We want to add a six-axis robot arm to what we sell to machine builders. They'd put it in their own palletising and unloading cells, about 400 a year. It should arrive as one unit with a vacuum gripper for cartons; the control cabinet stands apart and isn't your job. The rating is 50 kg, gripper included, and 2,050 mm reach. Cartons are up to 300 mm deep. They have to hang at least 130 mm ahead of the tool flange's axis, so the arm gets to the back row, and they get turned by a quarter turn and tilted up to 30° onto chutes.

The base should swing through at least 300°. I need 150°/s or better on the three main axes and 225°/s on the wrist, repeating within ±0.1 mm, because some customers will take our gripper off and fit finer tools. For them the flange must be ISO 9409-1-80-6-M8. The arm bolts to a steel plate set flush in the floor, with its feet inside a 550 mm square, though the connectors may stick out behind. Keep it under 600 kg for the customers' floors and lifting gear, and IP65. There's air at 5 bar. If power or air fails, neither the arm nor the carton may drop. The drives pushing an axis against its end stop at full torque mustn't damage a main part.

It should cost us no more than €20,000 to make. We're a machining and assembly shop and buy our castings in. I won't pay for tooling that only earns its money back in the thousands, and our few fitters need to build it in sub-assemblies on the bench.

**Design reasoning**

## What 50 kg at full stretch asks of the axes

With the arm level and the gripper pointing straight down, the carton hangs 154 mm beyond the wrist centre. My mass estimates are 125 kg for the lower arm, 62 kg for elbow and forearm, and 21 kg for the wrist. About the shoulder (A2):

9.81 × (50 × 2.0 + 125 × 0.435 + 62 × 1.07 + 21 × 1.84) = 2,540 N m.

A 300 mm carton has its middle 473 mm below the wrist centre. Tilted 30°, its lever is 0.154 cos 30° + 0.473 sin 30° = 0.37 m. That makes 50 × 9.81 × 0.37 = 181 N m on the wrist. At full stretch the same tilt raises the load on A2 to 2,540 + 50 × 9.81 × (0.37 - 0.154) = 2,650 N m, its worst static case up to 30° of tilt.

## Four choices that set the layout

| Question | Chosen | Alternative, and why it loses |
|---|---|---|
| Holding up the shoulder | 4.5 kW motor, no balancer | A 3 kW motor gives 1,190 N m at the same ratio. A balancer would have to carry the other 1,460 N m, and is one more assembly to make and service |
| Wrist motors | At the elbow, driving three concentric shafts | At the wrist, their 11.9 kg sit 0.85 m further out and add 99 N m to A2. That is more than its 30 N m margin, and their cables cross the wrist |
| Swivel drive | Hollow reducer, motor beside the axis | A motor on the axis fills the middle, so the harness must wind round the outside through 330° |
| Large links | Sand castings | Welded boxes need fitting and straightening 400 times a year; die-casting tools don't pay at 400 |

The link lengths are 212 mm forward to A2, 870 mm to the elbow, then 235 mm up and 940 mm along. Stretched, that is 212 + 870 + √(235² + 940²) = 2,051 mm. With A2 at a round 210 mm, the reach would fall 1 mm short.

## Drives, axis by axis

Rated torque is motor torque × ratio × an efficiency of 0.75 to 0.8.

| Axis | Needed, static | Rated / peak, N m | Top speed, and motor speed there |
|---|---|---|---|
| A1 swivel | friction only | 9.55 × 122.5 × 0.8 ≈ 930 / 2,800 | 180°/s, 3,675 rpm |
| A2 shoulder | 2,650 | 21.5 × 156 × 0.8 = 2,680 / 7,000 | 170°/s, 4,420 rpm |
| A3 elbow | 980 | 9.55 × 156 × 0.8 = 1,190 / 3,000 | 175°/s, 4,550 rpm |
| A4 roll | 181 | 240 / 600 | 255°/s, 4,210 rpm |
| A5 tilt | 181 | 230 / 600 | 255°/s, 4,160 rpm |
| A6 flange | 38 | 120 / 240 | 370°/s, 3,160 rpm |

The A2 motor may run at 4,500 rpm and the others at 5,000. Each reducer brings the main bearings of its joint; A5 has a further ball bearing on the far side of its tilting body. The A6 unit bears 400 N m of tilt.

A1's spur pair (24 and 84 teeth, module 2) has 0.1 mm of play. Behind the 35:1 reducer that is 0.1 / 84 / 35 × 2,050 = 0.07 mm at the wrist, so spur gears are good enough ahead of a precise reducer.

## Three shafts through one forearm

A 44 mm tube drives A4, a 24 mm tube inside it drives A5, and a 12 mm bar inside that drives A6. A5 and A6 turn their corners through mitre gears set by shims. The three motor seats step by 23 mm, as the wheels do, so one pinion design serves all three.

The forearm is a tube of 100 mm outside and 78 mm inside. At the rear end of that section, the static moment is 9.81 × (50 × 0.91 + 21 × 0.54) = 560 N m with the carton tilted. Over a section modulus of 61,800 mm³ that is 9 MPa, and braking at A3's peak makes it 9 × 3,000 / 980 = 28 MPa. Sand-cast A356-T6 has a fatigue strength of about 60 MPa, so strength doesn't decide the 11 mm wall.

## Stops meant to give before a casting does

At peak torque the stops take 2,800 / 0.213 = 13 kN on A1, 7,000 / 0.178 = 39 kN on A2 and 3,000 / 0.136 = 22 kN on A3. Steel blocks sit in 8 mm slots whose cheeks take the push off the screws. A1 meets a pin with a polyurethane sleeve. A2 and A3 meet polyurethane pads. There the load's weight can push too, with about 2,400 N m on A2 when the arm is stretched out behind, and 980 N m on A3. That makes 53 and 29 kN, and up to 29,000 / (24 × 26) = 46 MPa on a pad. Between the block's rounded corners, A2's cheek in the turret then bears 53,000 / (8 × 20) = 331 MPa, above the yield of common ductile iron, and A3's in the elbow housing 29,000 / (8 × 20) = 181 MPa, about the yield of sand-cast A356-T6. After a crash at speed, pad or pin is renewed.

## Holding the carton

Nine foam cells of 52 × 73 mm make 340 cm². At 70 kPa they hold 2,380 N. On leaky cardboard I count on 40 kPa, which gives 1,360 N, three times the weight of a 46 kg carton. An offset plate puts the pad's middle 154 mm ahead of the flange axis. The ejectors have non-return valves, and the release valve is closed without current. On leaky cardboard that doesn't save the carton when the air fails: 0.3 l let into the 1.2 l behind the pad leaves only the 13 kPa that just bear 46 kg, in under a second. So the gripper must get spring-closed jaws that reach round and under the carton once it is lifted clear, and hold it through a hard stop; their weight comes off the 46 kg. While they are open the carton hangs on the vacuum alone, so an air tank behind a non-return valve must keep the ejectors running until the arm has set it down.

## What is made, and how

| Pieces | Material | Process and what it asks |
|---|---|---|
| Base | cast iron | sand cast, milled; draft, and stock on milled faces |
| Turret, lower arm | ductile iron | sand cast with cores; both arm hubs machined together |
| Elbow housing, forearm, wrist and swing bodies, side arm, adapter | A356, heat treated | sand cast; light where the lever is long; hard washers and 2 d of thread at link screws |
| Gears | 16MnCr5 | turned; spurs hobbed, mitres milled; case-hardened; bores and spur teeth ground, mitres lapped |
| Drive shafts | 42CrMo4 tube and bar | ends turned, ground |
| Stop blocks; stop pin | C45; S355 | milled; turned |
| Brackets; sheet covers | steel; steel or aluminium sheet | laser-cut; brackets bent |
| Gripper plates | 6061-T6 | milled from plate, anodised |
| Gaskets, foam pad | NBR, foam | laser-cut |

Patterns are the only large tooling. Motors, reducers, bearings, seals, connectors, valves and ejectors are bought.

## Cables and hoses

Eight lines enter through a sealed frame in the connector box. They lie in a slack loop in the base and rise through a sleeve of 60 mm bore in the swivel. Four go to the A1 and A2 motors; the rest pass the shoulder and elbow on those axes and end on the elbow housing. Clamps give each axis its own length to twist. A1 is the tightest, at 165° over 0.92 m, or 179° a metre against the 180° that I allow. The gripper's air runs outside, through a guide tube over the forearm.

## Bench assembly and service

1. Hang adapter and A1 reducer under the turret, lower it on the base and bolt it from below. Fit the cable sleeve from below, the A1 motor from above, and the connector box.
2. Add the A2 reducer, lower arm and A2 motor, then the elbow with its A3 reducer, and the A3 motor.
3. Build the wrist with its two inner shafts on the bench and slide it into the forearm. The outer shaft follows from behind.
4. Bolt the forearm to the elbow, mesh the three motors, then fit harness, covers and gripper.

Every gear room has two grease plugs. A pair of reamed holes at each axis takes a gauge at its zero. The connector plate comes off 150 mm without unplugging.

## Check against the brief

| Target | Verdict |
|---|---|
| 50 kg | To be tested: on estimated masses, A2 has only 1 % in hand |
| 2,050 mm reach | Met, 2,051 mm at the wrist centre; the pad's middle reaches 2,205 mm |
| Carton 130 mm ahead | Met, 154 mm |
| 300 mm deep, tilted 30° | Met at the wrist, 181 of 230 N m; at full stretch A2 is the limit, as above |
| Quarter turn | To be tested; the hose loop allows about that much of A4 and A6, and no more |
| 300° swing | Met, 330° |
| 150 and 225°/s | Met as top speeds: 170 and 255°/s at the slowest. Missed with the full load at full stretch: A2's 4.5 kW allows 4,500 × 0.8 / 2,650 = 1.36 rad/s, or 78°/s; A3's 3 kW allows 3,000 × 0.8 / 980 = 2.45 rad/s, or 140°/s; and a 46 kg cardboard carton swung by A1, with friction of 0.5, slips above about 120°/s, which the jaws must stop. Question to the buyer: may a full load go slower at full stretch? If not, A2 needs 2,650 × 2.62 / 0.8 = 8.7 kW, and A3 3.2 kW |
| ±0.1 mm | To be tested |
| ISO flange | Met: six M8 and the 8 mm dowel holes on 80 mm, pilot 100 mm, recess 50 mm |
| Feet in 550 mm | Met, 486 mm |
| 600 kg | Estimated at 540 kg; to be weighed |
| IP65 | Meant for gear rooms, motors, wrist and connector box, to be tested. Missed in the cable ways: those of base, arm and elbow only keep off splashes, and the turret's stands open round the A1 motor. Question to the buyer: is that enough there? If not, the turret needs a sealed cover, the other covers need gaskets, and their bushes must become seals that turn with the bundle: fixed glands would leave A3 0.37 m for its 143°, or about 390° a metre |
| Air at 5 bar | Met by the ejectors, which work at 5 bar; the pressure lost on the way to them is to be tested |
| Power or air fails | Arm met at rest: the brakes hold 35 × 156 = 5,460 N m on A2 against 2,650, 16 × 156 = 2,500 on A3 against 980, and 3.8 × 33 / 27 × 80 = 370 on A5, the tightest, against 181. How far the arm sinks before they close is to be measured. Carton missed on leaky cardboard without the jaws and the air tank. How long tank and vacuum last, and whether vacuum and jaws hold the carton through a hard stop, is to be tested |
| Stops at full torque | Missed at A2's slot, and A3's is at its limit: both slots must get deeper or their blocks wider, and the bending of cheeks and lugs is to be worked out. Pads at 46 MPa are heavily loaded; to be tested, and enlarged if they split. A4 to A6 have no end stops and rely on the controller's limits |
| €20,000 | Not costed; that must be done before release. Served by sand castings, no balancer, one wrist pinion and one motor size for three axes |

## Still open

Not yet in the model that follows:

- the jaws and the air tank, without which it can't be released. To be worked out are the jaws' reach, springs and weight, and the tank's volume: it must last through the slowest set-down, while its pressure sinks below the ejectors' 5 bar
- the deeper slots or wider blocks for the stops of A2 and A3
- whatever the buyer's two answers ask for; a no to either holds up release too

design.py (build123d, millimetres) builds the pieces and their assembly, and ends with product, the parts list, where each made piece names the folder of its shop programs. Its other words: bodies: what moves as one, the first standing still; joins: how the copies of a body hold; joints: a tree, each at 0 in the pose drawn; loops: pins that close a linkage; couples: gears, screws, belts and cables; cables: drawn only; order: each copy with the way it comes from, and how far; show: about six seconds of the product at work; stands: false if it is held, hung or bolted down; mounted: what a wall, door or bench holds; yearly: how many are made in a year; spec: the ratings, loads, sizes and flows of such a product; drives: what moves each axis; tools: tool points with their payload. Part 1 of 5:

FILE: design.py
"""Six-axis industrial robot, 50 kg payload and 2050 reach, with an offset vacuum gripper."""

import math
from bisect import bisect
from collections import defaultdict
from functools import cache
from itertools import accumulate
from typing import NamedTuple

from build123d import *


X, Y, Z = Vector(1, 0, 0), Vector(0, 1, 0), Vector(0, 0, 1)


def on(at, out):
    """A face through a point; its z points out of the metal."""
    return Plane(at, x_dir=Y if abs(out.X) > 0.5 else X, z_dir=out)


def on_round(axis, r, along, angle):
    """The tangent face of a round body about a face's normal, at an angle from that face's x."""
    x, y = polar(1, angle)
    return Plane(axis.from_local_coords((r * x, r * y, along)), x_dir=axis.z_dir, z_dir=axis.x_dir * x + axis.y_dir * y)


def polar(r, angle, centre=(0, 0)):
    return centre[0] + r * math.cos(math.radians(angle)), centre[1] + r * math.sin(math.radians(angle))


def circle_of(pcd, count, first=None):
    return [polar(pcd / 2, (180 / count if first is None else first) + k * 360 / count) for k in range(count)]


def corners_of(width, height):
    return [(i * width / 2, j * height / 2) for i in (1, -1) for j in (1, -1)]


def oblong(width, height, radius, centre=(0, 0)):
    """A rounded rectangle as circles for hull()."""
    return [(centre[0] + x, centre[1] + y, radius) for x, y in corners_of(width - 2 * radius, height - 2 * radius)]


class Pad(NamedTuple):
    """A milled face: a diameter, or (width, height). `hole` is open already; metal stands `over` it as cast."""
    face: Plane
    size: object
    hole: float = 0
    over: float = 7


class Bore(NamedTuple):
    """Steps (diameter, depth) about one axis, each with a lead-in. `cored`: the opening that the casting has."""
    face: Plane
    steps: list
    cored: float = 0
    lead: float = 0.5


class Holes(NamedTuple):
    """A pattern of holes: "drill", "tap", "ream", or "jig ream" down to the drill's point; `through` ones run out at their depth. `sink`: (diameter, depth), from `over` above the face."""
    face: Plane
    spots: list
    d: float
    depth: float
    kind: str = "drill"
    through: bool = True
    sink: tuple = ()
    over: float = 0
    pitch: float = 0


class Pocket(NamedTuple):
    """The hull of circles (x, y, radius), milled to a depth."""
    face: Plane
    circles: list
    depth: float


class Groove(NamedTuple):
    """A circlip's groove in a bore, from `depth` outward."""
    face: Plane
    bore: float
    d: float
    depth: float
    width: float


class Round(NamedTuple):
    """A turned piece: steps (diameter, length) outside and inside from z = start; grooves (diameter, z, width); keyseats (key, z of its middle);
    leads {z: height}: the corners that a seal's lip rides up."""
    outside: list
    inside: list = []
    start: float = 0
    grooves: list = []
    keyseats: list = []
    edge: float = 0.5
    leads: dict = {}


class Gear(NamedTuple):
    """Teeth from z = start to end on a turned blank; keyway: (width, reach from the axis)."""
    module: float
    teeth: int
    start: float
    end: float
    blank: Round
    keyway: tuple = ()


class Mitre(NamedTuple):
    """A straight mitre gear with its apex at the origin, from z = front to back."""
    module: float
    teeth: int
    face: float
    front: float
    back: float
    inside: list
    keyway: tuple


class Bracket(NamedTuple):
    """Sheet with one bend: the foot lies on z = 0 and reaches y = foot; the leg has the corners (x, z, radius), from one end of the bend to the other, and its inner face in y = 0."""
    leg: list
    foot: float
    holes: tuple
    taps: Holes


class Motor(NamedTuple):
    """An AC servo on its flange face; lengths of stator, brake and encoder; key: (width, height over the shaft, length)."""
    frame: float
    pilot: tuple
    pcd: float
    screw: int
    flange: float
    lengths: tuple
    shaft: tuple
    key: tuple
    end_thread: int
    o_ring: tuple


class Reducer(NamedTuple):
    """A reducer unit from its output face (z = 0) toward its input. Bolt circles: (pcd, count, thread); the carrier's dowel: (radius, diameter)."""
    length: float
    case: tuple
    flange: tuple
    case_bolts: tuple
    carrier: float
    carrier_bolts: tuple
    dowel: tuple
    spigot: tuple
    o_ring: tuple
    input: Round
    hollow: float = 0


# ---------------------------------------------------------------- standards
PITCH = {3: 0.5, 4: 0.7, 5: 0.8, 6: 1.0, 8: 1.25, 10: 1.5, 12: 1.75, 16: 2.0}
CLEAR = {3: 3.4, 4: 4.5, 5: 5.5, 6: 6.6, 8: 9, 10: 11, 12: 13.5, 16: 17.5}
HEAD = {3: (5.5, 2.5), 4: (7, 3), 5: (8.5, 4), 6: (10, 5), 8: (13, 6), 10: (16, 8), 12: (18, 10), 16: (24, 14)}  # ISO 4762: head, key
WASHERS = {6: (12, 1.6), 8: (16, 1.6)}  # ISO 10673, captive under a head: diameter, thickness
DOWELS = {5: 12, 8: 20, 10: 24}  # ISO 2338: the length that goes with each diameter
BEARINGS = {"6000": (10, 26, 8), "6003": (17, 35, 10), "6004": (20, 42, 12), "6804": (20, 32, 7), "6809": (45, 58, 7), "6908": (40, 62, 12)}
THIN_SECTION = ("6804", "6809", "6908")
SHAFT_CLIPS = {10: (9.6, 1.0), 17: (16.2, 1.0), 40: (37.5, 1.75)}  # DIN 471: groove, thickness
BORE_CLIPS = {35: (37, 1.5), 42: (44.5, 1.75), 62: (65, 2.0)}  # DIN 472
SHIMS, SHIM, SHIM_RANGE = {10: 16, 17: 24, 20: 28}, 1, 0.3  # DIN 988: outside by bore; the middle thickness, and how far the chosen one may differ
KEY_3, KEY_5_LOW, KEY_5, KEY_6_LOW = (3, 3, 7, 1.8), (5, 3, 10, 1.9), (5, 5, 12, 3), (6, 4, 18, 2.5)  # DIN 6885: width, height, length, depth in the shaft
CLIP_PLAY, SLIP, PRESS, LIGHT_PRESS, PILOT_PLAY, RUN = 0.1, 0.02, 0.012, 0.01, 0.04, 0.05
# Backlash of each gear, and the height of the mitres' stub teeth, in modules
BACKLASH, PRESSURE_ANGLE, STUB = 0.025, 20, 0.8
DRAFT, STOCK, EDGE_BREAK = 1.2, 4, 0.4  # cut edges are broken where a hand meets them
DOWEL_SLOT = 2
GROOVE, SEAL_GRIP, LEAD_IN = 0.77, 0.25, 20  # the depth of an O-ring's groove, in cords; a lip seal's oversize, and the angle that leads its lip on (DIN 3760)
PLUG_THREAD, PLUG_PITCH, PLUG_LENGTH = 10, 1.0, 8  # DIN 906 M10x1; every gear room has two, to let grease in and out

# ---------------------------------------------------------------- axes and pose
A2_FORWARD, A2_HEIGHT, LOWER_ARM, ELBOW_OFFSET, FOREARM, WRIST = 212, 510, 870, 235, 940, 175
BASE_YAW, LEAN, DIP = 47, 19.5, 49.5
ZERO_HOLE = (5, 7)  # a reamed hole on each side of every axis: a two-pin gauge enters the pair only at the axis's zero
BASE = Rot(0, 0, BASE_YAW)
TURRET = Location()
ARM = Pos(-A2_FORWARD, 0, A2_HEIGHT) * Rot(0, LEAN, 0)
ELBOW = Pos((ARM * Pos(0, 0, LOWER_ARM)).position) * Rot(0, -DIP, 0)
FORE = ELBOW * Pos(0, 0, ELBOW_OFFSET)
HEAD_FRAME = FORE * Pos(-FOREARM, 0, 0)
SWING = Pos(HEAD_FRAME.position)

# ---------------------------------------------------------------- motors and reducers
MOTOR_155 = Motor(155, (130, 4), 165, 10, 15, (175, 45, 50), (32, 58), (10, 3, 40), 0, (136, 2.5))
MOTOR_130 = Motor(130, (110, 5), 145, 8, 13, (148, 36, 44), (22, 50), (6, 2.5, 36), 8, (115, 2))
MOTOR_80 = Motor(80, (70, 3), 90, 6, 9, (88, 24, 24), (19, 40), (6, 2.5, 26), 6, (73, 1.5))
# case: (diameter, from, to); flange: (diameter, from, to); spigot: (diameter, height)
A1_UNIT = Reducer(102, (285, 6, 113), (347, 79, 105), (318, 16, 12), 250, (205, 12, 16), (102.5, 8), (150, 6), (290, 3), Round([(100, 20), (112, 14), (100, 31), (112, 12), (86, 5)], [(78, 82)], 40), 70)
A2_UNIT = Reducer(115, (240, 6, 115), (295, 38, 70), (268, 16, 12), 205, (170, 12, 16), (85, 8), (120, 6), (244, 2.5), Round([(26, 16), (44, 20), (26, 30), (52, 59)], [(0, 71), (32, 54)], 50))
A3_UNIT = Reducer(88, (176, 5, 88), (220, 34, 58), (198, 16, 10), 148, (120, 12, 12), (60, 8), (80, 6), (179, 2), Round([(20, 14), (34, 16), (20, 26), (40, 50)], [(0, 61), (22, 45)], 40))
A4_UNIT = Reducer(52, (113, 2, 52), (140, 5, 17), (126, 12, 6), 98, (80, 12, 8), (40, 5), (56, 4), (115, 1.5), Round([(42, 14), (56, 12), (42, 18), (52, 22)], [(28, 41), (40, 25)], 10), 28)
A5_UNIT = Reducer(67, (127, 3, 67), (160, 16, 28), (144, 8, 8), 104, (84, 8, 8), (42, 5), (60, 4), (129.5, 1.5), Round([(20, 20), (88, 16), (26, 14), (20 + PRESS, 12.5)], [], 18, [], [(KEY_5_LOW, 74.5)]))
A6_UNIT = Reducer(52, (85, 2, 52), (107, 8, 18), (97, 8, 5), 72, (36, 10, 6), (30, 5), (20, 3), (87, 1.5), Round([(14, 11), (28, 11), (16, 18), (10 + PRESS, 12.5)], [], 19, [(9.6, 69 + SHIM_RANGE, 1.1)], [(KEY_3, 64.5)]))
RATIOS = {"A1": 35, "A2": 156, "A3": 156, "A4": 81, "A5": -80, "A6": -67}


def bolts(face, circle, depth, kind="tap", first=None, **more):
    """Holes on a unit's bolt circle."""
    pcd, count, thread = circle
    return Holes(face, circle_of(pcd, count, first), thread if kind == "tap" else CLEAR[thread], depth, kind, **{"through": kind != "tap", **more})


def motor_holes(face, motor, depth, turn=0):
    return bolts(face, (motor.pcd, 4, motor.screw), depth, first=turn + 45)


def plug_hole(face, spot, depth):
    return Holes(face, [spot], PLUG_THREAD, depth, "tap", pitch=PLUG_PITCH)


def dowel_holes(face, spots, d, spare=0):
    """Reamed for half a dowel's length; the piece that slips on has a depth to spare."""
    return Holes(face, spots, d, DOWELS[d] / 2 + spare, "ream", False)


def dowel_slot(face, r, d):
    """The slot for a dowel that clocks a piece. It points at the pilot or the first dowel, which alone centres the piece"""
    return Pocket(face, [(r + side * DOWEL_SLOT / 2, 0, (d + SLIP) / 2) for side in (1, -1)], DOWELS[d] / 2 + 1)


def anvil_port(unit):
    """The way through the middle of a carrier to the back of the input shaft; a plug shuts it once the gear is pressed on"""
    return plug_hole(on((0, 0, -unit.spigot[1]), -Z), (0, 0), unit.spigot[1] + unit.input.start)


def zero_hole(axis, r, along, angle):
    """One of the pair that marks an axis's zero."""
    return Holes(on_round(axis, r, along, angle), [(0, 0)], *ZERO_HOLE, "jig ream", False)


def stop_seat(face, depth):
    """The slot that a stop sits in between two cheeks, and the threads of its screws."""
    return [Pocket(face.offset(STOP_SLOT), oblong(BLOCK_SIZE[0] + 0.1, 46, 5), STOP_SLOT), Holes(face, BLOCK_SPOTS, STOP_THREAD, depth, "tap", False)]


def stop_lug(heading, side, spots, centre=(0, 0)):
    """Circles for hull(), from (along, aside, radius): `aside` counts from the face of a stop's pad when the stop stands at `heading`."""
    return [(*polar(BLOCK_SIZE[0] / 2 + STOP_PAD[1] + aside + r, heading + side * 90, polar(along, heading, centre)), r) for along, aside, r in spots]


# ---------------------------------------------------------------- end stops
# A run into a stop at speed crushes the pad or bends A1's pin, and these are then renewed
BLOCK_SIZE, BLOCK_CORNER, BLOCK_THREAD, BUFFER = (56, 26, 26), 3, 10, (18, 6)
BLOCK_SPOTS, STOP_THREAD, STOP_SLOT, STOP_BOSS, STOP_FLOOR, OVERRUN = [(14, 0), (-14, 0)], 12, 8, (84, 28, 8), 72, 3
STOP_PAD = (24, 12)  # width and thickness; a pad is as high as its stop stands free, less 2 at each end
STOPS = {"Stop dog": ((BLOCK_SIZE[0], 32, 36), 14, 40), "Shoulder stop": ((*BLOCK_SIZE[:2], 62), 26, 55), "Elbow stop": ((*BLOCK_SIZE[:2], 38), 16, 45)}  # size, depth of the screws' heads, their length
A1_STOP_R, PIN_SEAT_Z, PIN_D, PIN_SUNK, PIN_SLEEVE = 213, 196, 28, 50, (40, 27.6, 36)
STOP_PIN = Round([(PIN_D + 0.05, PIN_SUNK + PIN_SLEEVE[2] + 2)], [], -PIN_SUNK, edge=1)
A2_RANGE, A3_RANGE = (-135, 60), (-8, 278)

# ---------------------------------------------------------------- base
BASE_TOP, DECK, DECK_UNDER, FOOT_TOP, FOOT_TIP, BASE_REAR = 236, 126, 100, 26, 292, 285
BASE_WALL = [(0, -STOCK), (198, -STOCK), (194.5, 156), (191.5, 162), (189.8, BASE_TOP + STOCK), (179.5, BASE_TOP + STOCK), (177, DECK - 4, 6), (134, DECK - 4), (128, DECK + STOCK), (0, DECK + STOCK)]
BASE_ROOM = [(0, -30), (179, -30), (180, -STOCK), (177, DECK_UNDER - 2, 10), (71, DECK_UNDER - 2), (70, DECK + 30), (0, DECK + 30)]
FRONT_PAD, REAR_DUCT = (196, 210, 148), (200, 186)  # (reach, width, height); (width, height)
ANCHOR_SPOTS = [polar(28, a + side, polar(243, a)) for a in (45, 135, 225, 315) for side in (90, -90)]
BASE_SOLE, BACK_PAD = Pad(on((22, 0, 0), -Z), (544, 500)), (210, 210)
BASE_RIM = Pad(on((0, 0, BASE_TOP), Z), 390, 350)
DECK_FACE = on((0, 0, DECK), Z)
DECK_CUTS = [Pad(DECK_FACE, 266, 136), Bore(DECK_FACE, [(A1_UNIT.spigot[0], 30)], 140, 1), dowel_slot(DECK_FACE, *A1_UNIT.dowel)]
DECK_HOLES = bolts(on((0, 0, DECK_UNDER), -Z), A1_UNIT.carrier_bolts, DECK - DECK_UNDER, "drill", sink=(28, 0), over=4)
ANCHOR_HOLES = Holes(on((0, 0, FOOT_TOP - 2), Z), ANCHOR_SPOTS, 18, FOOT_TOP - 2, sink=(36, 0), over=4)  # for M16 studs in a steel floor plate
EYE_HOLES = Holes(ANCHOR_HOLES.face, circle_of(536, 4), 16, FOOT_TOP - 2, "tap", sink=(36, 0), over=4)  # the robot is lifted by four eye bolts DIN 580 M16
DATUM_HOLES = Holes(on((0, 0, 0), -Z), circle_of(430, 2, 45), 12, 14, "ream", False)  # for the floor plate's two pins
PIN_SEAT = on((A1_STOP_R, 0, PIN_SEAT_Z), Z)
PIN_CUTS = [Pad(PIN_SEAT, PIN_SLEEVE[0] + 2), Bore(PIN_SEAT, [(PIN_D, PIN_SUNK)])]
# A1's grease goes in at the base's wall, rises through deck and carrier, and leaves at the adapter
GREASE_R, GREASE_Z, GREASE_WAY, GREASE_RING = 108, 111, 9, (11, 2)
BASE_PLUG = Holes(on_round(Plane.XY, 195.5, GREASE_Z, 90), [(0, 0)], PLUG_THREAD, 12, "tap", False, pitch=PLUG_PITCH)
GREASE_DRILLING, GREASE_RISER = Holes(BASE_PLUG.face, [(0, 0)], GREASE_WAY, 92, through=False), Holes(DECK_FACE, [(0, GREASE_R)], GREASE_WAY - 1, DECK - GREASE_Z + 2, through=False)
BASE_ZERO = zero_hole(Plane.XY, 190.2, 222, 90)
FLOOR_FACE, FLOOR_R, FLOOR_THICK = on((0, 0, 9), -Z), 174, 2  # the cover that the harness's slack loop lies on
FLOOR_BOLTS = Holes(FLOOR_FACE, circle_of(326, 3, 90), 5, 12, "tap", False, (20, 0), 4)
ANCHOR_HIGH = 46
BOX_MIDDLE, BOX_SIZE, BOX_DEPTH, BOX_WALL = 100, (260, 176), 108, 7
BASE_BACK = on((BASE_REAR, 0, BOX_MIDDLE), X)
BOX_BOLTS = Holes(BASE_BACK, corners_of(176, 132), 6, 14, "tap", False)
BOX_WINDOW, PLATE_THICK, PANEL_THICK, GASKET_THICK, GASKET_SQUEEZED = (152, 140), 3, 5, 1, 0.85
# The harness: each line's diameter, its place in the entry frame, and its lane in the sleeve
LINES = {"power": (18, (-4, -5), (1.2, 5)), "signal": (12, (-28, 7), (-12.1, -2)), "air": (8, (-48, 6), (-11.3, 8.7)), "earth": (5, (-46, -9), (-5.8, 14.6)),
         "A1 power": (11, (42, -5), (11.7, -5)), "A1 encoder": (7, (15, -13), (13.7, 3.8)), "A2 power": (14, (22, 7), (0.9, -11.2)), "A2 encoder": (7, (-10, 13), (-9.6, -11.1))}
# A split entry frame of the Han 24B size seals and grips the lines in the box's back wall
ENTRY_AT, ENTRY_SIZE, ENTRY_OPENING, LINE_GRIP = (0, -38), (147, 58, 17), (112, 36), 0.4
ENTRY_BOLTS = Holes(on((0, 0, 0), -Z), [(x, y - ENTRY_AT[1]) for x, y in corners_of(130, 32)], 5, 8, "tap")
BOX_FRONT_HOLES = Holes(on((0, 0, 8), Z), BOX_BOLTS.spots, CLEAR[6], 8, sink=(14, 0), over=6)
PLATE_BOLTS = Holes(on((0, 0, BOX_DEPTH), Z), corners_of(236, 152) + [(0, 76), (0, -76)], 6, 12, "tap", False)
BOX_FACES = [Pad(face, (BOX_SIZE[0] + 10, BOX_SIZE[1] + 10)) for face in (on((0, 0, 0), -Z), PLATE_BOLTS.face)]
# connector plate: Han 24B and Han 10B bulkhead housings (place, screws, opening), an air inlet and an M6 earth stud
SOCKETS = {"Power socket": ((48, -38), (130, 32), (108, 35)), "Signal socket": ((-72, -38), (83, 32), (60, 35))}
AIR_INLET, EARTH_STUD, TOOTHED_WASHER = (-92, 8), (-92, 42), (11, 6.4, 0.7)
BOARD_AT, BOARD_SIZE, BOARD_HOLES, BOARD_THICK, BOARD_LIFT = (30, 30), (120, 64), (110, 54), 1.6, 12
CELL_SPOTS, HOLDER_HOLES = [(-10, 11), (-10, -11)], [(2.75, 6), (49.25, -6)]  # two AA holders: their plus ends, and their screws from there

# ---------------------------------------------------------------- A1 drive
A1_AT = Pos(0, 0, DECK)
ADAPTER_UNDER, ADAPTER_TOP, ADAPTER_ROOF = DECK + A1_UNIT.flange[2], 292, 270
A1_PINION = Gear(2, 24, -51, -29, Round([(52, 22), (38, 23)], [(22, 45)], -51), (6, 13.8))
CENTRE_WHEEL = Gear(2, 84, 0, 18, Round([(172, 18)], [(86, 12), (124, 6)]))
CENTRE_WHEEL_Z, CENTRE_BOLTS = DECK + 117, (99, 6, 6)
A1_CENTRES = A1_PINION.module * (A1_PINION.teeth + CENTRE_WHEEL.teeth) / 2
A1_SEAT = on((A1_CENTRES, 0, ADAPTER_TOP), Z)
SLEEVE_START, SLEEVE_TOP, SLEEVE_BORE = DECK - A1_UNIT.spigot[1] - 6, ADAPTER_TOP + 6, 60
SLEEVE = Round([(98, 6), (A1_UNIT.hollow - PILOT_PLAY, SLEEVE_TOP - SLEEVE_START - 6)], [(SLEEVE_BORE, SLEEVE_TOP - SLEEVE_START)], SLEEVE_START, edge=1, leads={SLEEVE_TOP: 1.5})
SLEEVE_BUSH = Round([(SLEEVE_BORE + 0.1, 14), (68, 5)], [(52, 19)], -14, edge=1.2)  # keeps the lines off the steel at both ends
SLEEVE_BOLTS, SLEEVE_RING = (85, 4, 5), (70, 1.5)
CASE_SPOTS = circle_of(*A1_UNIT.case_bolts[:2])
LONG_SPOTS, SHORT_SPOTS = CASE_SPOTS[1:-1], [CASE_SPOTS[0], CASE_SPOTS[-1]]  # the two under the motor end in the adapter
ADAPTER_D = A1_UNIT.flange[0] - 0.3
ADAPTER_BELOW, ADAPTER_ABOVE = on((0, 0, ADAPTER_UNDER), -Z), on((0, 0, ADAPTER_TOP), Z)
ADAPTER_PLUG = plug_hole(ADAPTER_ABOVE, (44, 116), ADAPTER_TOP - ADAPTER_ROOF)
BRACKET_BOLTS = Holes(ADAPTER_ABOVE, [(6, 64), (6, 100)], 8, 16, "tap", False)
ADAPTER_DOWEL = dowel_holes(ADAPTER_ABOVE, [(-A1_UNIT.case_bolts[0] / 2, 0)], 8)
ADAPTER_CUTS_BELOW = [Bore(ADAPTER_BELOW, [(A1_UNIT.case[0], 9), (276, ADAPTER_ROOF - ADAPTER_UNDER)], 10, 0.8), Holes(ADAPTER_BELOW, SHORT_SPOTS, 12, 23, "tap", False),
                      Holes(ADAPTER_BELOW, LONG_SPOTS, CLEAR[12], ADAPTER_TOP - ADAPTER_UNDER)]
ADAPTER_CUTS_ABOVE = [Bore(ADAPTER_ABOVE, [(85, 8), (73, 27)]), Bore(A1_SEAT, [(MOTOR_130.pilot[0], 7), (58, 27)]), motor_holes(A1_SEAT, MOTOR_130, 14), ADAPTER_PLUG, BRACKET_BOLTS, ADAPTER_DOWEL]

# ---------------------------------------------------------------- turret
TURRET_UNDER, TURRET_WALL, SKIRT_R = 240, 16, 216
# height, front, rear, near side, far side, fullness, place of the widest point
COWL = [(242, -204, 208, -208, 60, 2, 0), (251, -272, 209, -209, 60, 2, 0), (263, -329, 210, -209, 60, 2, 0), (286, -378, 211, -209, 58, 2, 0), (318, -397, 212, -208, 52, 2, 0),
        (350, -389, 212, -205, 42, 2, 0), (380, -350, 212, -201, 36, 2.1, -8), (420, -332, 203, -194, 36, 2.3, -28), (452, -324, 190, -188, 36, 2.5, -48), (484, -320, 166, -182, 36, 2.7, -68),
        (516, -320, 134, -174, 36, 2.8, -88), (548, -318, 90, -164, 36, 2.8, -110), (580, -310, 34, -148, 35, 2.8, -135), (608, -296, -32, -124, 33, 2.8, -162), (628, -274, -84, -92, 30, 2.6, -180),
        (642, -248, -165, -50, 22, 2.4, -206)]
SKIRT = [(0, TURRET_UNDER - 6), (SKIRT_R, TURRET_UNDER - 6), (SKIRT_R, 256, 5), (199, 272), (199, 320, 8), (120, 345), (0, 345)]
A2_MOTOR_Y, A2_CASE_Y, ARM_FACE, COLLAR_Y = -70, 40, 110, -178
A2_WEB = 27  # between the motor and the grease room; the threads of the motor's screws end blind in it
SHOULDER = [(0, COLLAR_Y), (131, COLLAR_Y, 6), (143, -120, 60), (150, 0), (148.5, A2_CASE_Y + 6), (0, A2_CASE_Y + 6)]
SHOULDER_CORE = [(0, -225), (116, -225), (119, -190), (110, A2_MOTOR_Y - STOCK, 5), (61, A2_MOTOR_Y - STOCK), (61, A2_MOTOR_Y + A2_WEB), (108, A2_MOTOR_Y + A2_WEB, 8), (116, -10), (116, 45), (113, 90), (0, 90)]
SKIRT_CORE = [(0, 190), (179, 190), (179, 270), (170, 277), (170, ADAPTER_TOP - 5), (140, ADAPTER_TOP - 5), (140, 360), (0, 360)]
COWL_LIP = 430  # where the cowl's wall ends, blunt, behind the A1 motor
A2_AXIS = on((-A2_FORWARD, 0, A2_HEIGHT), Y)
A2_SEAT, A2_CASE_FACE = on((-A2_FORWARD, A2_MOTOR_Y, A2_HEIGHT), -Y), A2_AXIS.offset(A2_CASE_Y)
USER_PADS = Holes(on((0, -214, 0), -Y), [(x, z) for x in (0, 72) for z in (340, 381)], 12, 16, "tap", False, (30, 0), 4)  # four bosses for a user's bracket
GROMMET_FACE, GROMMET_HOLE, GROMMET_WAYS = on((-96, -206, 372), -Y), 40, {"A2 power": -5, "A2 encoder": 9}
LEDGE_Z, BLOCK_R = 283, 232  # the two blocks on the ledges meet stops that a user adds to narrow A1's range
LEDGES = [Plane((*spot, LEDGE_Z), x_dir=(*polar(1, heading), 0), z_dir=-Z) for spot, heading in (((-116, -219), -10), (polar(BLOCK_R, -32), 58))]
A2_STOP_R, A2_STOP_ANGLE, LUG_ROOM = 178, -42, 197
A2_STOP_AT = polar(A2_STOP_R, A2_STOP_ANGLE, (-A2_FORWARD, A2_HEIGHT))
A2_STOP = Plane((A2_STOP_AT[0], STOP_FLOOR, A2_STOP_AT[1]), x_dir=Vector(*polar(1, A2_STOP_ANGLE + 90)).rotate(Axis.X, 90), z_dir=Y)
DOG_SEAT = Plane((-A1_STOP_R, 0, TURRET_UNDER + STOP_SLOT), x_dir=Y, z_dir=-Z)
TURRET_ZEROS = [zero_hole(Plane.XY, SKIRT_R, 248, 90), zero_hole(A2_AXIS, 149.2, 25, 180)]
TURRET_TOP = Pad(on((-A2_FORWARD, -20, A2_HEIGHT + 146), Z), (76, 150), over=5)  # the flat that it lies on for milling
TOP_HOLES = Holes(TURRET_TOP.face, [(22, -38), (-22, -38)], 12, 20, "tap", False)  # for the eye bolts that lift the turret
RIB_AT, RIB_SIZE, RIB_REACH = (38, 304), (92, 8), 213  # under the four bosses
TURRET_RING = on((0, 0, ADAPTER_TOP), -Z)
A2_CASE_HOLES = bolts(A2_CASE_FACE, A2_UNIT.case_bolts, 26)
A2_TURN = -115  # where the motor's sockets point
A2_PLUGS = [plug_hole(A2_SEAT, polar(r, A2_TURN + a), A2_WEB + 2) for r, a in ((93, 180), (94, 16))]
TURRET_BELOW = [Pad(on((0, 0, TURRET_UNDER), -Z), 2 * SKIRT_R + 6, 350, 7), Bore(TURRET_RING.offset(24), [(A1_UNIT.flange[0], 24)], 276, 0),
                Holes(TURRET_RING, LONG_SPOTS, 12, 26, "tap", False), dowel_holes(TURRET_RING, ADAPTER_DOWEL.spots, ADAPTER_DOWEL.d, 1), *stop_seat(DOG_SEAT, 22),
                *(cut for ledge in LEDGES for cut in (Pocket(ledge.offset(5), oblong(88, 34, 8, (0, 3)), 5), Holes(ledge, BLOCK_SPOTS, BLOCK_THREAD, 18, "tap")))]
TURRET_NEAR = [Bore(A2_SEAT, [(MOTOR_155.pilot[0], A2_WEB + 2)], 122), Pad(A2_SEAT, 208, 118), motor_holes(A2_SEAT, MOTOR_155, 18, A2_TURN), *A2_PLUGS,
               Pad(GROMMET_FACE, 66), Bore(GROMMET_FACE, [(GROMMET_HOLE, 52)]), USER_PADS]
TURRET_FAR = [Pad(A2_CASE_FACE, 304, 224), Bore(A2_CASE_FACE, [(A2_UNIT.case[0], 48)], 220, 0.8), A2_CASE_HOLES,
              Pad(A2_STOP.offset(STOP_SLOT), (92, 36)), *stop_seat(A2_STOP, 22)]

# ---------------------------------------------------------------- lower arm
ARM_PARTING, ARM_BACK, ARM_WALL, WEB_TOP, SKIRT_Y = 172, 238, 14, 138, 78
# along the arm, front, rear
ARM_ROWS = [(12, -152, 138), (80, -148, 116), (150, -134, 103), (230, -127, 97), (330, -123, 95), (430, -119, 93), (550, -117, 85), (630, -118, 84), (720, -118, 87), (800, -114, 94), (858, -108, 102)]
ARM_HALF, ARM_FULLNESS = 58, 5
HUBS = [(0, 163, A2_UNIT, 105), (LOWER_ARM, 121, A3_UNIT, 76)]  # place, radius, reducer, radius of the opening
# The lugs' faces lie flat on the whole pad, OVERRUN past each end of the range
A3_STOP_R, LUG_Y = 136, STOP_FLOOR + STOP_SLOT + 2
A2_LUGS = [stop_lug(A2_STOP_ANGLE + end + side * OVERRUN, side, [(146, 0, 3), (187, 0, 3), (174, 14, 6), (136, 26, 3)]) for end, side in zip(A2_RANGE, (-1, 1))]
A3_LUG = [circle for end, side in zip(A3_RANGE, (1, -1)) for circle in stop_lug(180 + DIP + LEAN - end + side * OVERRUN, side, [(108, 0, 3), (145, 0, 3)], (0, LOWER_ARM))]
ARM_ZEROS = [zero_hole(on((0, 0, 0), Y), 161.3, 95, 180), zero_hole(on((0, 0, LOWER_ARM), Y), 119.3, 95, 0)]
ARM_SLOTS = [dowel_slot(on((0, ARM_FACE, z), -Y), *unit.dowel) for z, _, unit, _ in HUBS]
BADGE = (-11, 560, 46)  # x, z, radius of the raised ring
HATCH_FACE, HATCH_SIZE, HATCH_OPENING = on((-15, ARM_BACK - 2, 440), Y), (116, 330), (72, 280)
HATCH_BOLTS = Holes(HATCH_FACE, [(x, y) for x in (-47, 47) for y in (-150, -50, 50, 150)], 6, 11, "tap", False)
COVER_THICK, HARNESS_HOLE = 5, 50
HUB_COVERS = [Round([(2 * opening - 0.2, 3), (2 * opening + 44, COVER_THICK)], [(HARNESS_HOLE, 3 + COVER_THICK)], -3, edge=1) for *_, opening in HUBS]
HUB_COVER_BOLTS = [bolts(on((0, ARM_BACK, z), Y), (2 * opening + 22, 6, 6), 18, through=True) for z, _, _, opening in HUBS]
HUB_HOLES = [bolts(on((0, WEB_TOP, z), Y), unit.carrier_bolts, WEB_TOP - ARM_FACE, "drill", sink=(HEAD[unit.carrier_bolts[2]][0] + 5, 0), over=6) for z, _, unit, _ in HUBS]
HUB_INNER = [[Pad(on((0, ARM_FACE, z), -Y), unit.carrier + 8, unit.spigot[0] - 12), Bore(on((0, ARM_FACE, z), -Y), [(unit.spigot[0], 32)], unit.spigot[0] - 8, 1)] for z, _, unit, _ in HUBS]
HUB_OUTER = [[Pad(on((0, ARM_BACK, z), Y), 2 * opening + 56, 2 * opening - 12), Bore(on((0, ARM_BACK, z), Y), [(2 * opening, 19)], 2 * opening - 8, 1), holes, cover]
             for (z, _, _, opening), holes, cover in zip(HUBS, HUB_HOLES, HUB_COVER_BOLTS)]
ARM_SEAT = on((-15, 150, 350), Y)  # under the hatch, for the harness's clamp and the arm's earth screw
ARM_SEAT_BOLTS = Holes(ARM_SEAT, [(-11, 15), (-11, -15)], 6, 12, "tap", False)
HATCH_CUTS = [Pad(HATCH_FACE, (HATCH_SIZE[0] + 12, HATCH_SIZE[1] + 12)), Pad(ARM_SEAT, (54, 58)), HATCH_BOLTS, ARM_SEAT_BOLTS]

# ---------------------------------------------------------------- elbow housing
A3_MOTOR_Y, A3_CASE_Y, ELBOW_NEAR, ELBOW_FRONT = -42, ARM_FACE - A3_UNIT.flange[2], -104, -268
ELBOW_WEDGE = [(-5, 0, 122), (-132, 128, 30), (-212, 152, 32), (-150, 45, 58)]  # circles (x, z, radius) that the outline runs round
ELBOW_SLOPE = [(-8, -124), (100, -50, 30), (140, -47), (140, -124)]  # the wall round the motor falls away to the rear
GEAR_CASE = [(-175, 166, 28), (-171, 318, 26), (-222, 316, 28), (-224, 166, 26)]
GEAR_ROOM = [(-182, 166, 14), (-182, 318, 14), (-226, 318, 14), (-226, 166, 14)]
CABLE_ROOMS = [[(-150, 42, 20), (-76, 118, 14), (-128, 126, 16), (-196, 116, 14), (-174, 46, 21)], [(-148, 50, 18), (-172, 44, 20), (-134, -18, 12)]]
ELBOW_CORE = [(0, -140), (97, -140), (100, -110), (96, A3_MOTOR_Y - STOCK, 5), (51, A3_MOTOR_Y - STOCK), (51, -20), (102, -20, 8), (102, 10, 6), (84, 20), (84, 60), (82, 90), (0, 90)]
A3_SEAT, A3_CASE_FACE = on((0, A3_MOTOR_Y, 0), -Y), on((0, A3_CASE_Y, 0), Y)
ELBOW_FACE = on((ELBOW_FRONT, 0, ELBOW_OFFSET), -X)
FOREARM_PILOT, FOREARM_BOLTS, FOREARM_RING = 90, (152, 12, 8), (90, 2)
WRIST_PINION = Gear(2, 27, -87, -71, Round([(58, 16), (32, 67)], [(26, 11), (19, 72)], -87), (6, 12.3))
WHEEL_TEETH, WHEEL_STEP = 33, 23
WRIST_CENTRES = WRIST_PINION.module * (WRIST_PINION.teeth + WHEEL_TEETH) / 2
WRIST_SEATS = [on((-150 + k * WHEEL_STEP, *polar(WRIST_CENTRES, a, (0, ELBOW_OFFSET))), X) for k, a in enumerate((90, 210, 330))]  # A4, A5, A6
A4_LAND, A4_LAND_WIDTH = oblong(34, 34, 6, (WRIST_SEATS[0].origin.X + STOCK - 17, WRIST_SEATS[0].origin.Z + 29)), 88  # fills the case's round corner under the A4 motor's O-ring
SEAT_OUTLINES = [oblong(92, 84 + more, 10, (0, more / 2)) for more in (12, 0, 0)]  # the milled faces; A4's runs out over its land
USER_FACE, USER_SPOTS = on((-140, ELBOW_NEAR + 8, 84), -Y), [(-11, 14), (-2, -24)]
RIBS_X, RIBS_Z = (-206, -184, -162), (192, 288)
ELBOW_HATCH, ELBOW_HATCH_D = on((-162, A3_CASE_Y, 86), Y), 92
ELBOW_HATCH_BOLTS = bolts(ELBOW_HATCH, (76, 4, 5), 10)
EAR_TOP, CLAMP_SEAT = on((84, 0, 146), Z), on((-198, -30, 347), Z)
JUNCTION_BOLTS = Holes(EAR_TOP, [(0, 52), (0, -52)], 6, 14, "tap", False)
CLAMP_BOLTS = Holes(CLAMP_SEAT, [(0, 18), (0, -18)], 6, 10, "tap", False)
VALVE_SEAT = Plane((112, -30, 74), x_dir=Vector(*polar(1, 125)).rotate(Axis.X, 90), z_dir=-Y)
VALVE_INLET, VALVE_OUTLET = (-34, 0, 2), (0, -20, 15)
VALVE_BOLTS = Holes(VALVE_SEAT, [(17, 0), (-17, 0)], 4, 10, "tap", False)
A3_STOP = Plane((-A3_STOP_R, STOP_FLOOR, 0), x_dir=Z, z_dir=Y)
BRACKET_SEAT = on((-225, 108, 176), Y)
BRACKET_SEAT_BOLTS = Holes(BRACKET_SEAT, [(11, 0), (-11, 0)], 6, 13, "tap", False)
EARTH_SEAT = BRACKET_SEAT.shift_origin(BRACKET_SEAT.origin + X * 37)  # beside the bracket, for the elbow's earth screw
EARTH_THREAD = Holes(EARTH_SEAT, [(0, 0)], 6, 12, "tap", False)
A3_CASE_HOLES = bolts(A3_CASE_FACE, A3_UNIT.case_bolts, 24)
A3_TURN = 135  # where the motor's sockets point
A3_PLUGS = [plug_hole(A3_SEAT, polar(r, A3_TURN + a), 24) for r, a in ((75, 180), (80, -18))]
CASE_PLUGS = [plug_hole(on((-229, -110, 228), -Y), (0, 0), 20), plug_hole(on((-200, 100, 300), Y), (0, 0), 12)]
ELBOW_ZERO = zero_hole(on((0, 0, 0), Y), 116.1, 41, 0)
FOREARM_HOLES, FOREARM_DOWEL = bolts(ELBOW_FACE, FOREARM_BOLTS, 20), dowel_holes(ELBOW_FACE, [(FOREARM_BOLTS[0] / 2, 0)], 8)
ELBOW_NEAR_CUTS = [Bore(A3_SEAT, [(MOTOR_130.pilot[0], 24)], 102), Pad(A3_SEAT, 180, 98), motor_holes(A3_SEAT, MOTOR_130, 14, A3_TURN), *A3_PLUGS,
                   Pocket(USER_FACE.offset(10), [(10, 22, 30), (-12, 16, 28), (-2, -26, 24)], 10), Holes(USER_FACE, USER_SPOTS, 20, 14, "tap", pitch=1.5),
                   Pad(CASE_PLUGS[0].face, 30), CASE_PLUGS[0], Pocket(VALVE_SEAT.offset(6), oblong(58, 28, 8), 6), VALVE_BOLTS]
ELBOW_FAR_CUTS = [Pad(A3_CASE_FACE, 232, 160, 14), Bore(A3_CASE_FACE, [(A3_UNIT.case[0], 33)], 164, 0.8), A3_CASE_HOLES, Pad(ELBOW_HATCH, ELBOW_HATCH_D + 2, 44), ELBOW_HATCH_BOLTS,
                  Pad(A3_STOP.offset(STOP_SLOT), (92, 36)), *stop_seat(A3_STOP, 26), Pad(BRACKET_SEAT, (106, 40)), BRACKET_SEAT_BOLTS, EARTH_THREAD]
ELBOW_FRONT_CUTS = [Pad(ELBOW_FACE, 184, 76), Bore(ELBOW_FACE, [(96, GROOVE * FOREARM_RING[1]), (FOREARM_PILOT, 30)], 82), FOREARM_HOLES, FOREARM_DOWEL]
ELBOW_REAR_CUTS = [cut for k, seat in enumerate(WRIST_SEATS) for cut in (Pocket(seat.offset(7), SEAT_OUTLINES[k], 7), Bore(seat, [(MOTOR_80.pilot[0], 5), (62, 20 + k * WHEEL_STEP)]), motor_holes(seat, MOTOR_80, 13))]
ELBOW_TOP_CUTS = [Pad(EAR_TOP, (60, 140)), JUNCTION_BOLTS, Pad(CLAMP_SEAT, (56, 96)), CLAMP_BOLTS]

# ---------------------------------------------------------------- the harness's brackets and clamps
SHEET, BEND_R, K_FACTOR = 5, 6, 0.43
BEND_TOP, WHOLE_BUNDLE, ARM_BUNDLE, BAND, BAND_WIDE, CLAMP_TAB = SHEET + BEND_R, 38, 30, 3, 16, (11, 2)  # DIN 3016 clamps: the tab's screw from the bundle, and its thickness
TURRET_BRACKET_AT = Plane((-WHOLE_BUNDLE / 2 - BAND, 0, ADAPTER_TOP), x_dir=-Y, z_dir=Z)
TURRET_BRACKET = Bracket([(-114, BEND_TOP), (-114, 43, 8), (-150, 64, 8), (-276, 80, 6), (-276, 122, 6), (-70, 122, 6), (-60, 88, 8), (8, 64, 6), (8, 26, 6), (-50, 26, 3), (-50, BEND_TOP)], 42,
                         (CLEAR[8], [(-y, x - TURRET_BRACKET_AT.origin.X) for x, y in BRACKET_BOLTS.spots]), Holes(on((0, 0, 0), Y), [(-30, -43), (-262, -94)], 6, SHEET, "tap"))
ELBOW_BRACKET_AT = Plane(BRACKET_SEAT.origin - Z * 30, x_dir=-X, z_dir=Y)
ELBOW_BRACKET = Bracket([(-25, BEND_TOP), (-25, 168, 6), (25, 168, 6), (25, BEND_TOP)], 42,
                        (CLEAR[6], [(x, 30) for x, _ in BRACKET_SEAT_BOLTS.spots]), Holes(on((0, -SHEET, 0), -Y), [(16, 42), (16, 154)], 6, SHEET, "tap"))
JUNCTION_GLANDS = {"power": (72, 16, 26), "signal": (44, 12, 20), "user": (22, 10, 16)}  # y, z and size, on the junction box's front

# ---------------------------------------------------------------- forearm, along its axis from A3
A4_FACE, BARREL_REAR, FLANGE_FRONT, SPIGOT_END, A4_BEARING = -775, -688, -284, -242, -259
BARREL_FRONT = A4_FACE + A4_UNIT.flange[2]
SPIGOT_CAST = [(0, SPIGOT_END + 5), (48, SPIGOT_END + 5), (48, FLANGE_FRONT), (0, FLANGE_FRONT)]
FOREARM_CAST = [(0, ELBOW_FRONT + 6), (88, ELBOW_FRONT + 6), (88, FLANGE_FRONT - 4), (60, FLANGE_FRONT - 12), (59, -388, 6), (50, -400, 10), (50, BARREL_REAR + 14, 8),
                (70, BARREL_REAR + 3), (70, BARREL_FRONT - 5), (0, BARREL_FRONT - 5)]
FOREARM_CORE = [(0, -190), (25, -190), (25, -272), (47, -300, 10), (47, -378, 10), (39, -398, 10), (39, -670, 6), (25, -680), (25, -698), (50, -700), (53, -724), (53, -810), (0, -810)]
FOREARM_AXIS, A4_SEAL, A4_SEAL_AT = on((0, 0, 0), X), (44, 60, 7), -687  # the seal shuts the A4 reducer's room off from the tube
CLIP_GROOVE = (A4_BEARING + BEARINGS["6908"][2], A4_BEARING + BEARINGS["6908"][2] + BORE_CLIPS[62][1] + CLIP_PLAY)
HEAD_SEATS = [(66, FLANGE_FRONT, -1), (55, BARREL_REAR, 1)]  # radius, place and side of the faces under the screws' heads
FLANGE_EDGES = [(88, ELBOW_FRONT, 1), (88, FLANGE_FRONT, -1), (HEAD_SEATS[0][0], FLANGE_FRONT - 10, -1)]  # likewise, of the edges that are broken
BARREL_EDGES = [(70, BARREL_FRONT, -1), (70, BARREL_REAR, 1)]
FLANGE_HOLES = bolts(on((ELBOW_FRONT, 0, 0), X), FOREARM_BOLTS, ELBOW_FRONT - FLANGE_FRONT, "drill")
BARREL_HOLES = bolts(on((BARREL_FRONT, 0, 0), -X), A4_UNIT.case_bolts, BARREL_REAR - BARREL_FRONT, "drill")
FLANGE_DOWEL = Holes(FLANGE_HOLES.face, FOREARM_DOWEL.spots, FOREARM_DOWEL.d, FLANGE_HOLES.depth, "ream")
BARREL_PLUGS, BARREL_ZERO = [plug_hole(on_round(FOREARM_AXIS, 70, -712, a), (0, 0), 20) for a in (90, 270)], zero_hole(FOREARM_AXIS, 70, -745, 0)
# The three shafts and their wheels, z along the forearm's x
# Each shaft is fixed at one bearing and floats at the other. The presses of the two inner ones hold the peak torque; their keys are the second lock.
WHEEL_X, WHEEL_WIDTH, WHEEL_D = -236, 14, WRIST_PINION.module * (WHEEL_TEETH + 2)
A5_BEARING, A6_BEARING = -225, -202
A4_SHAFT = Round([(40 - SLIP, 26), (44, 438), (40, 12), (40 - SLIP, 29)], [(30, 496), (32, 9)], -723, [(37.5, -222, 1.85)], [(KEY_6_LOW, -711), (KEY_6_LOW, -232.5)], leads={-697: 1})
A5_SHAFT = Round([(20 + PRESS, 30.5), (24, 655), (20 + PRESS, 20.5)], [(14, 706)], -910.5, [], [(KEY_5_LOW, -904.5), (KEY_5_LOW, -211)], leads={A5_BEARING: 1})
A6_SHAFT = Round([(10 + LIGHT_PRESS, 20.5), (12, 709), (10 + LIGHT_PRESS, 29)], [], -931.5, [(9.6, -930.1 - SHIM_RANGE, 1.1), (9.6, -176, 1.1)], [(KEY_3, -924.5), (KEY_3, -185)], 0.3)
STEADY, STEADY_AT = (14 - PILOT_PLAY, 12 + RUN, 15), -565  # the ISO 3547 bush that keeps the inner shaft from whirling, set in the tube's honed H7 bore by a mandrel with a depth collar
A4_SPACER = Round([(46, 4)], [(40.1, 4)], A4_BEARING + BEARINGS["6908"][2], edge=0.3)
A4_WHEEL = Gear(2, WHEEL_TEETH, WHEEL_X, WHEEL_X + WHEEL_WIDTH, Round([(56, 7), (WHEEL_D, WHEEL_WIDTH)], [(40, 21)], WHEEL_X - 7), (6, 21.8))
A5_WHEEL = Gear(2, WHEEL_TEETH, WHEEL_X + WHEEL_STEP, WHEEL_X + WHEEL_STEP + WHEEL_WIDTH, Round([(30, 4), (WHEEL_D, WHEEL_WIDTH), (40, 5)], [(20, 13), (26, 10)], -217, edge=0.3), (5, 11.4))
A6_WHEEL = Gear(2, WHEEL_TEETH, WHEEL_X + 2 * WHEEL_STEP, WHEEL_X + 2 * WHEEL_STEP + WHEEL_WIDTH, Round([(24, 3), (WHEEL_D, WHEEL_WIDTH)], [(10, 17)], -193, edge=0.3), (3, 6.4))
WAVE_WASHER, WAVE_GAP = (25.6, 21.4, 0.3, 2.3), 2  # outside, inside, thickness and height; it draws the inner shaft back against its front bearing

# ---------------------------------------------------------------- wrist, about its centre
WRIST_REAR, A5_FACE, DRUM_END, HEAD_FRONT, TRUNNION_END, CHEEK_INNER, CHEEK_FACE = FOREARM + A4_FACE, 110, 104, -38, -62, -42, -79
A5_CASE_Y = A5_FACE - A5_UNIT.flange[2]
NECK = [(0, 20), (32.5, 20), (32.5, 100, 30), (37, 113, 10), (56, 132, 4), (56, WRIST_REAR + 5), (0, WRIST_REAR + 5)]
DRUM = [(0, TRUNNION_END - 4), (27.5, TRUNNION_END - 4), (27.5, -39.5), (48, -34, 3), (48, 33, 5), (68, 38, 4), (86.5, 62, 12), (86.5, DRUM_END + 5), (0, DRUM_END + 5)]
NECK_BLEND, DRUM_FLOOR, FLOOR_STOCK = 4, 42, 3  # the cast fillet round the neck's root; the inside of the drum's web, 1 under the reducer, and its stock
DRUM_CORE = [(0, 0), (23, 0), (23, DRUM_FLOOR + FLOOR_STOCK), (59.5, DRUM_FLOOR + FLOOR_STOCK), (59.5, A5_CASE_Y + 4), (77.5, A5_CASE_Y + 4), (77.5, 150), (0, 150)]
NECK_CORE = [(0, -75), (25, -75), (25, 30), (14, 41), (14, WRIST_REAR + 40), (0, WRIST_REAR + 40)]
WRIST_BACK, WRIST_NOSE, DRUM_FACE, TRUNNION_FACE = on((WRIST_REAR, 0, 0), X), on((HEAD_FRONT, 0, 0), -X), on((0, DRUM_END, 0), Y), on((0, TRUNNION_END, 0), -Y)
TRUNNION, SEAL_RING_AT = (45, 24), TRUNNION_END + 9
SEAL_RING = Round([(48, 15)], [(TRUNNION[0] - 0.03, 15)], edge=0.3, leads={0: 0.8})  # hardened and plunge-ground: the track of the A5 seal
# Every mitre is pressed home against a shim that sets its mesh
LARGE_MITRE = Mitre(2, 26, 9, 21, 41, [(26, 8), (20, 12)], (5, 11.4))
SMALL_MITRE = Mitre(2, 15, 5.5, 11, 20, [(10, 9)], (3, 6.4))
MITRE_SPACER = Round([(27, 6)], [(20.1, 6)], LARGE_MITRE.back + SHIM, edge=0.3)
NECK_BEARING, CROSS_BEARINGS = 48, (32, 48)  # from the apex
CROSS_SHAFT = Round([(10 + PRESS, 12.5), (21, 11), (17 + PRESS, 26), (17 - SLIP, 18.5)], [], 8.5, [(9.6, 9.9 - SHIM_RANGE, 1.1), (16.2, 74, 1.1)], [(KEY_3, 15.5), (KEY_5, 67)], 0.3)
CROSS_SPACER = Round([(22, 6)], [(17.1, 6)], 42, edge=0.3)
UPPER_SPUR = Gear(1.5, 64, 64, 74, Round([(30, 4), (99, 10)], [(17, 14)], 60), (5, 10.8))
LOWER_SPUR = Gear(1.5, 40, 64, 74, Round([(30, 4), (63, 10)], [(17, 14)], 60), (5, 10.8))

CROSS_DROP = UPPER_SPUR.module * (UPPER_SPUR.teeth + LOWER_SPUR.teeth) / 2


def cross_bore(face):
    """The seat of a cross shaft's two bearings, with its circlip groove."""
    return [Bore(face, [(35, 30), (33, 56)]), Groove(face, 35, BORE_CLIPS[35][0], 4, BORE_CLIPS[35][1] + CLIP_PLAY)]


A5_CASE_HOLES = bolts(on((0, A5_CASE_Y, 0), Y), A5_UNIT.case_bolts, 20)
WRIST_BOLTS, WRIST_RING = bolts(WRIST_BACK, A4_UNIT.carrier_bolts, 20), (92, 1.5)
SCALLOPS = [[Pocket(on((0, side * 58, 0), Y * side), [(131, z, 8), (112, z, 8)], 31) for z in (21, -21)] for side in (1, -1)]
WRIST_DRUM_CUTS = [Pad(DRUM_FACE, 178, 150), Bore(DRUM_FACE, [(162, DRUM_END - A5_CASE_Y), (A5_UNIT.case[0], DRUM_END - DRUM_FLOOR)], 110),
                   Bore(on((0, DRUM_FLOOR + FLOOR_STOCK, 0), Y), [(119, FLOOR_STOCK), (58, DRUM_FLOOR + FLOOR_STOCK)], 0, 0), A5_CASE_HOLES, *SCALLOPS[0]]
WRIST_TRUNNION_CUTS = [Pad(TRUNNION_FACE, 60), *cross_bore(TRUNNION_FACE), *SCALLOPS[1]]
WRIST_NOSE_CUTS = [Pocket(WRIST_NOSE.offset(11), oblong(78, 84, 10, (-7, 0)), 11), Bore(WRIST_NOSE, [(58, 7), (57, 66), (51, 80), (42 - PRESS, NECK_BEARING + BEARINGS["6004"][2] - HEAD_FRONT)], 50),
                   Groove(WRIST_NOSE, 42, BORE_CLIPS[42][0], NECK_BEARING - HEAD_FRONT, BORE_CLIPS[42][1] + CLIP_PLAY)]
WRIST_BACK_CUTS = [Pad(WRIST_BACK, 118), Bore(WRIST_BACK, [(A4_UNIT.spigot[0], 5), (40, 12), (35, 106)]), WRIST_BOLTS, dowel_slot(WRIST_BACK, *A4_UNIT.dowel)]
A5_AXIS = on((0, 0, 0), Y)
HEAD_PLUGS = [plug_hole(on_round(A5_AXIS, 48, 0, a), (0, 0), 20) for a in (90, 270)]
WRIST_ZEROS = [zero_hole(FOREARM_AXIS, 56, 150, 0), zero_hole(A5_AXIS, 86.5, 74, 270)]

# ---------------------------------------------------------------- swing body and tool flange, about the wrist centre
A6_FACE, BARREL_END, SIDE_FOOT, SIDE_OUTER = -158, -156, 68, 126
A6_CASE_Z = A6_FACE + A6_UNIT.flange[2]
CHEEK, COVER_OUTLINE, GEAR_POCKET = [(0, 0, 75), (0, -CROSS_DROP, 49)], [(0, 0, 68), (0, -CROSS_DROP, 46)], [(0, 0, 52), (0, -CROSS_DROP, 34)]
TOOL_BARREL = [(0, BARREL_END - 5), (58.5, BARREL_END - 5), (58.5, -101, 14), (29, -65), (0, -58)]
TOOL_CORE = [(0, -200), (50, -200), (50, A6_CASE_Z - 4), (38.5, A6_CASE_Z - 4), (38.5, -104), (20, -90), (19, -68, 6), (0, -65)]
CHEEK_PLANE, TOOL_END, SIDE_SEAT = on((0, CHEEK_FACE, 0), -Y), on((0, 0, BARREL_END), -Z), on((0, SIDE_FOOT, -120), Y)
COVER_SPOTS = [polar(60, a) for a in (-10, 45, 90, 135, 190)] + [polar(40, a, (0, -CROSS_DROP)) for a in (0, -60, -120, 180)]
COVER_BOLTS = Holes(CHEEK_PLANE, COVER_SPOTS, 4, 10, "tap", False)
GEAR_COVER_THICK, GEAR_COVER_EDGE = 8, 1.2
SIDE_WIDTH, SIDE_BOLTS = 86, Holes(SIDE_SEAT, corners_of(34, 20), 8, 20, "tap", False)
SIDE_DOWELS = dowel_holes(SIDE_SEAT, [(33, 0), (-33, 0)], 10)  # they take A5's peak in shear without the screws' friction: 10 kN each
A6_CASE_HOLES = bolts(on((0, 0, A6_CASE_Z), -Z), A6_UNIT.case_bolts, 12, first=0)
POCKET_FLOOR = CHEEK_PLANE.offset(CHEEK_FACE - TRUNNION_END)
SWING_CHEEK_CUTS = [Pad(CHEEK_PLANE.shift_origin((0, CHEEK_FACE, -26)), (156, 208)), Pocket(CHEEK_PLANE, GEAR_POCKET, TRUNNION_END - CHEEK_FACE), Bore(POCKET_FLOOR, [(58, 17), (52, 24)]),
                    *cross_bore(on((0, TRUNNION_END, -CROSS_DROP), -Y)), COVER_BOLTS]
SWING_END_CUTS = [Pad(TOOL_END, 122, 96), Bore(TOOL_END, [(108, A6_CASE_Z - BARREL_END), (A6_UNIT.case[0], 52)], 72), A6_CASE_HOLES]
SWING_SIDE_CUTS = [Pad(SIDE_SEAT, (SIDE_WIDTH + 8, 50)), SIDE_BOLTS, SIDE_DOWELS]
SWING_PLUGS = [plug_hole(on_round(A5_AXIS, CHEEK[0][2], CHEEK_FACE + 9, -67.5), (0, 0), 24), plug_hole(on((0, CHEEK_FACE + 9, -CROSS_DROP - CHEEK[1][2]), -Z), (0, 0), 16),
               *(plug_hole(Plane((44 * side, 0, -83), x_dir=Y, z_dir=(36 * side, 0, 29.5)), (0, 0), 23) for side in (1, -1))]  # the spur gears' room, and A6's
SWING_ZERO = zero_hole(Plane.XY, 58.5, -116, 0)
SIDE_OUTLINE = [(0, 0, 72), (26, -125, 22), (-26, -125, 22)]
SIDE_HUB, SIDE_SOLE = on((0, A5_FACE, 0), -Y), on((0, SIDE_FOOT, -120), -Y)
SIDE_INNER_CUTS = [Pad(SIDE_SOLE, (SIDE_WIDTH + 10, 54)), dowel_holes(SIDE_SOLE, SIDE_DOWELS.spots[:1], SIDE_DOWELS.d, 1), dowel_slot(SIDE_SOLE, SIDE_DOWELS.spots[1][0], SIDE_DOWELS.d),
                   Pad(SIDE_HUB, 114), Bore(SIDE_HUB, [(A5_UNIT.spigot[0], 5)]), dowel_slot(SIDE_HUB, *A5_UNIT.dowel)]
SIDE_HUB_HOLES = bolts(on((0, SIDE_OUTER, 0), Y), A5_UNIT.carrier_bolts, SIDE_OUTER - A5_FACE, "drill", sink=(17, 6), over=1)
SIDE_FOOT_HOLES = Holes(on((0, SIDE_OUTER, -120), Y), SIDE_BOLTS.spots, CLEAR[8], SIDE_OUTER - SIDE_FOOT, sink=(17, 12), over=1)
SIDE_ZERO = zero_hole(A5_AXIS, 72, 116.5, 180)
# ISO 9409-1-80-6-M8: pilot 100 h7, recess 50 H7, six M8 and two dowel holes 8 H7 on 80
TOOL_FLANGE = Round([(100 - SLIP, 6.5), (118, 10.5)], [(50, 11.5), (A6_UNIT.spigot[0], 5.5)], -WRIST)
TOOL_FACE, TOOL_BOLTS = on((0, 0, -WRIST), -Z), (80, 6, 8)
TOOL_DOWELS = [(40, 0), (-40, 0)]
FLANGE_CUTS = [bolts(TOOL_FACE, TOOL_BOLTS, 17, through=True), Holes(TOOL_FACE, TOOL_DOWELS, 8, 8, "ream", False), bolts(TOOL_FACE.offset(-11.5), A6_UNIT.carrier_bolts, 5.5, "drill"),
               dowel_slot(on((0, 0, A6_FACE), Z), *A6_UNIT.dowel)]
FLANGE_ZERO = zero_hole(Plane.XY, 59, A6_FACE - 5, 0)

# ---------------------------------------------------------------- gripper and hose guide
GRIPPER_X, PLATE_TOP, PLATE_UNDER, LID_TOP = -154, -172, -192, -275
TOOL_PLATE = [(0, 0, 63), (GRIPPER_X - 4, 0, 42)]
PAD_SIZE, LID_THICK, CHAMBER_THICK, CHAMBER_FLOOR, FOAM_THICK = (196, 260), 10, 12, 4, 25
POST = Round([(14, PLATE_UNDER - LID_TOP)])
POST_SPOTS = [(GRIPPER_X + x, y) for x, y in corners_of(46, 46)]
SUCTION_SPOTS = [(GRIPPER_X + 62 * i, 83 * j) for i in (-1, 0, 1) for j in (-1, 0, 1)]
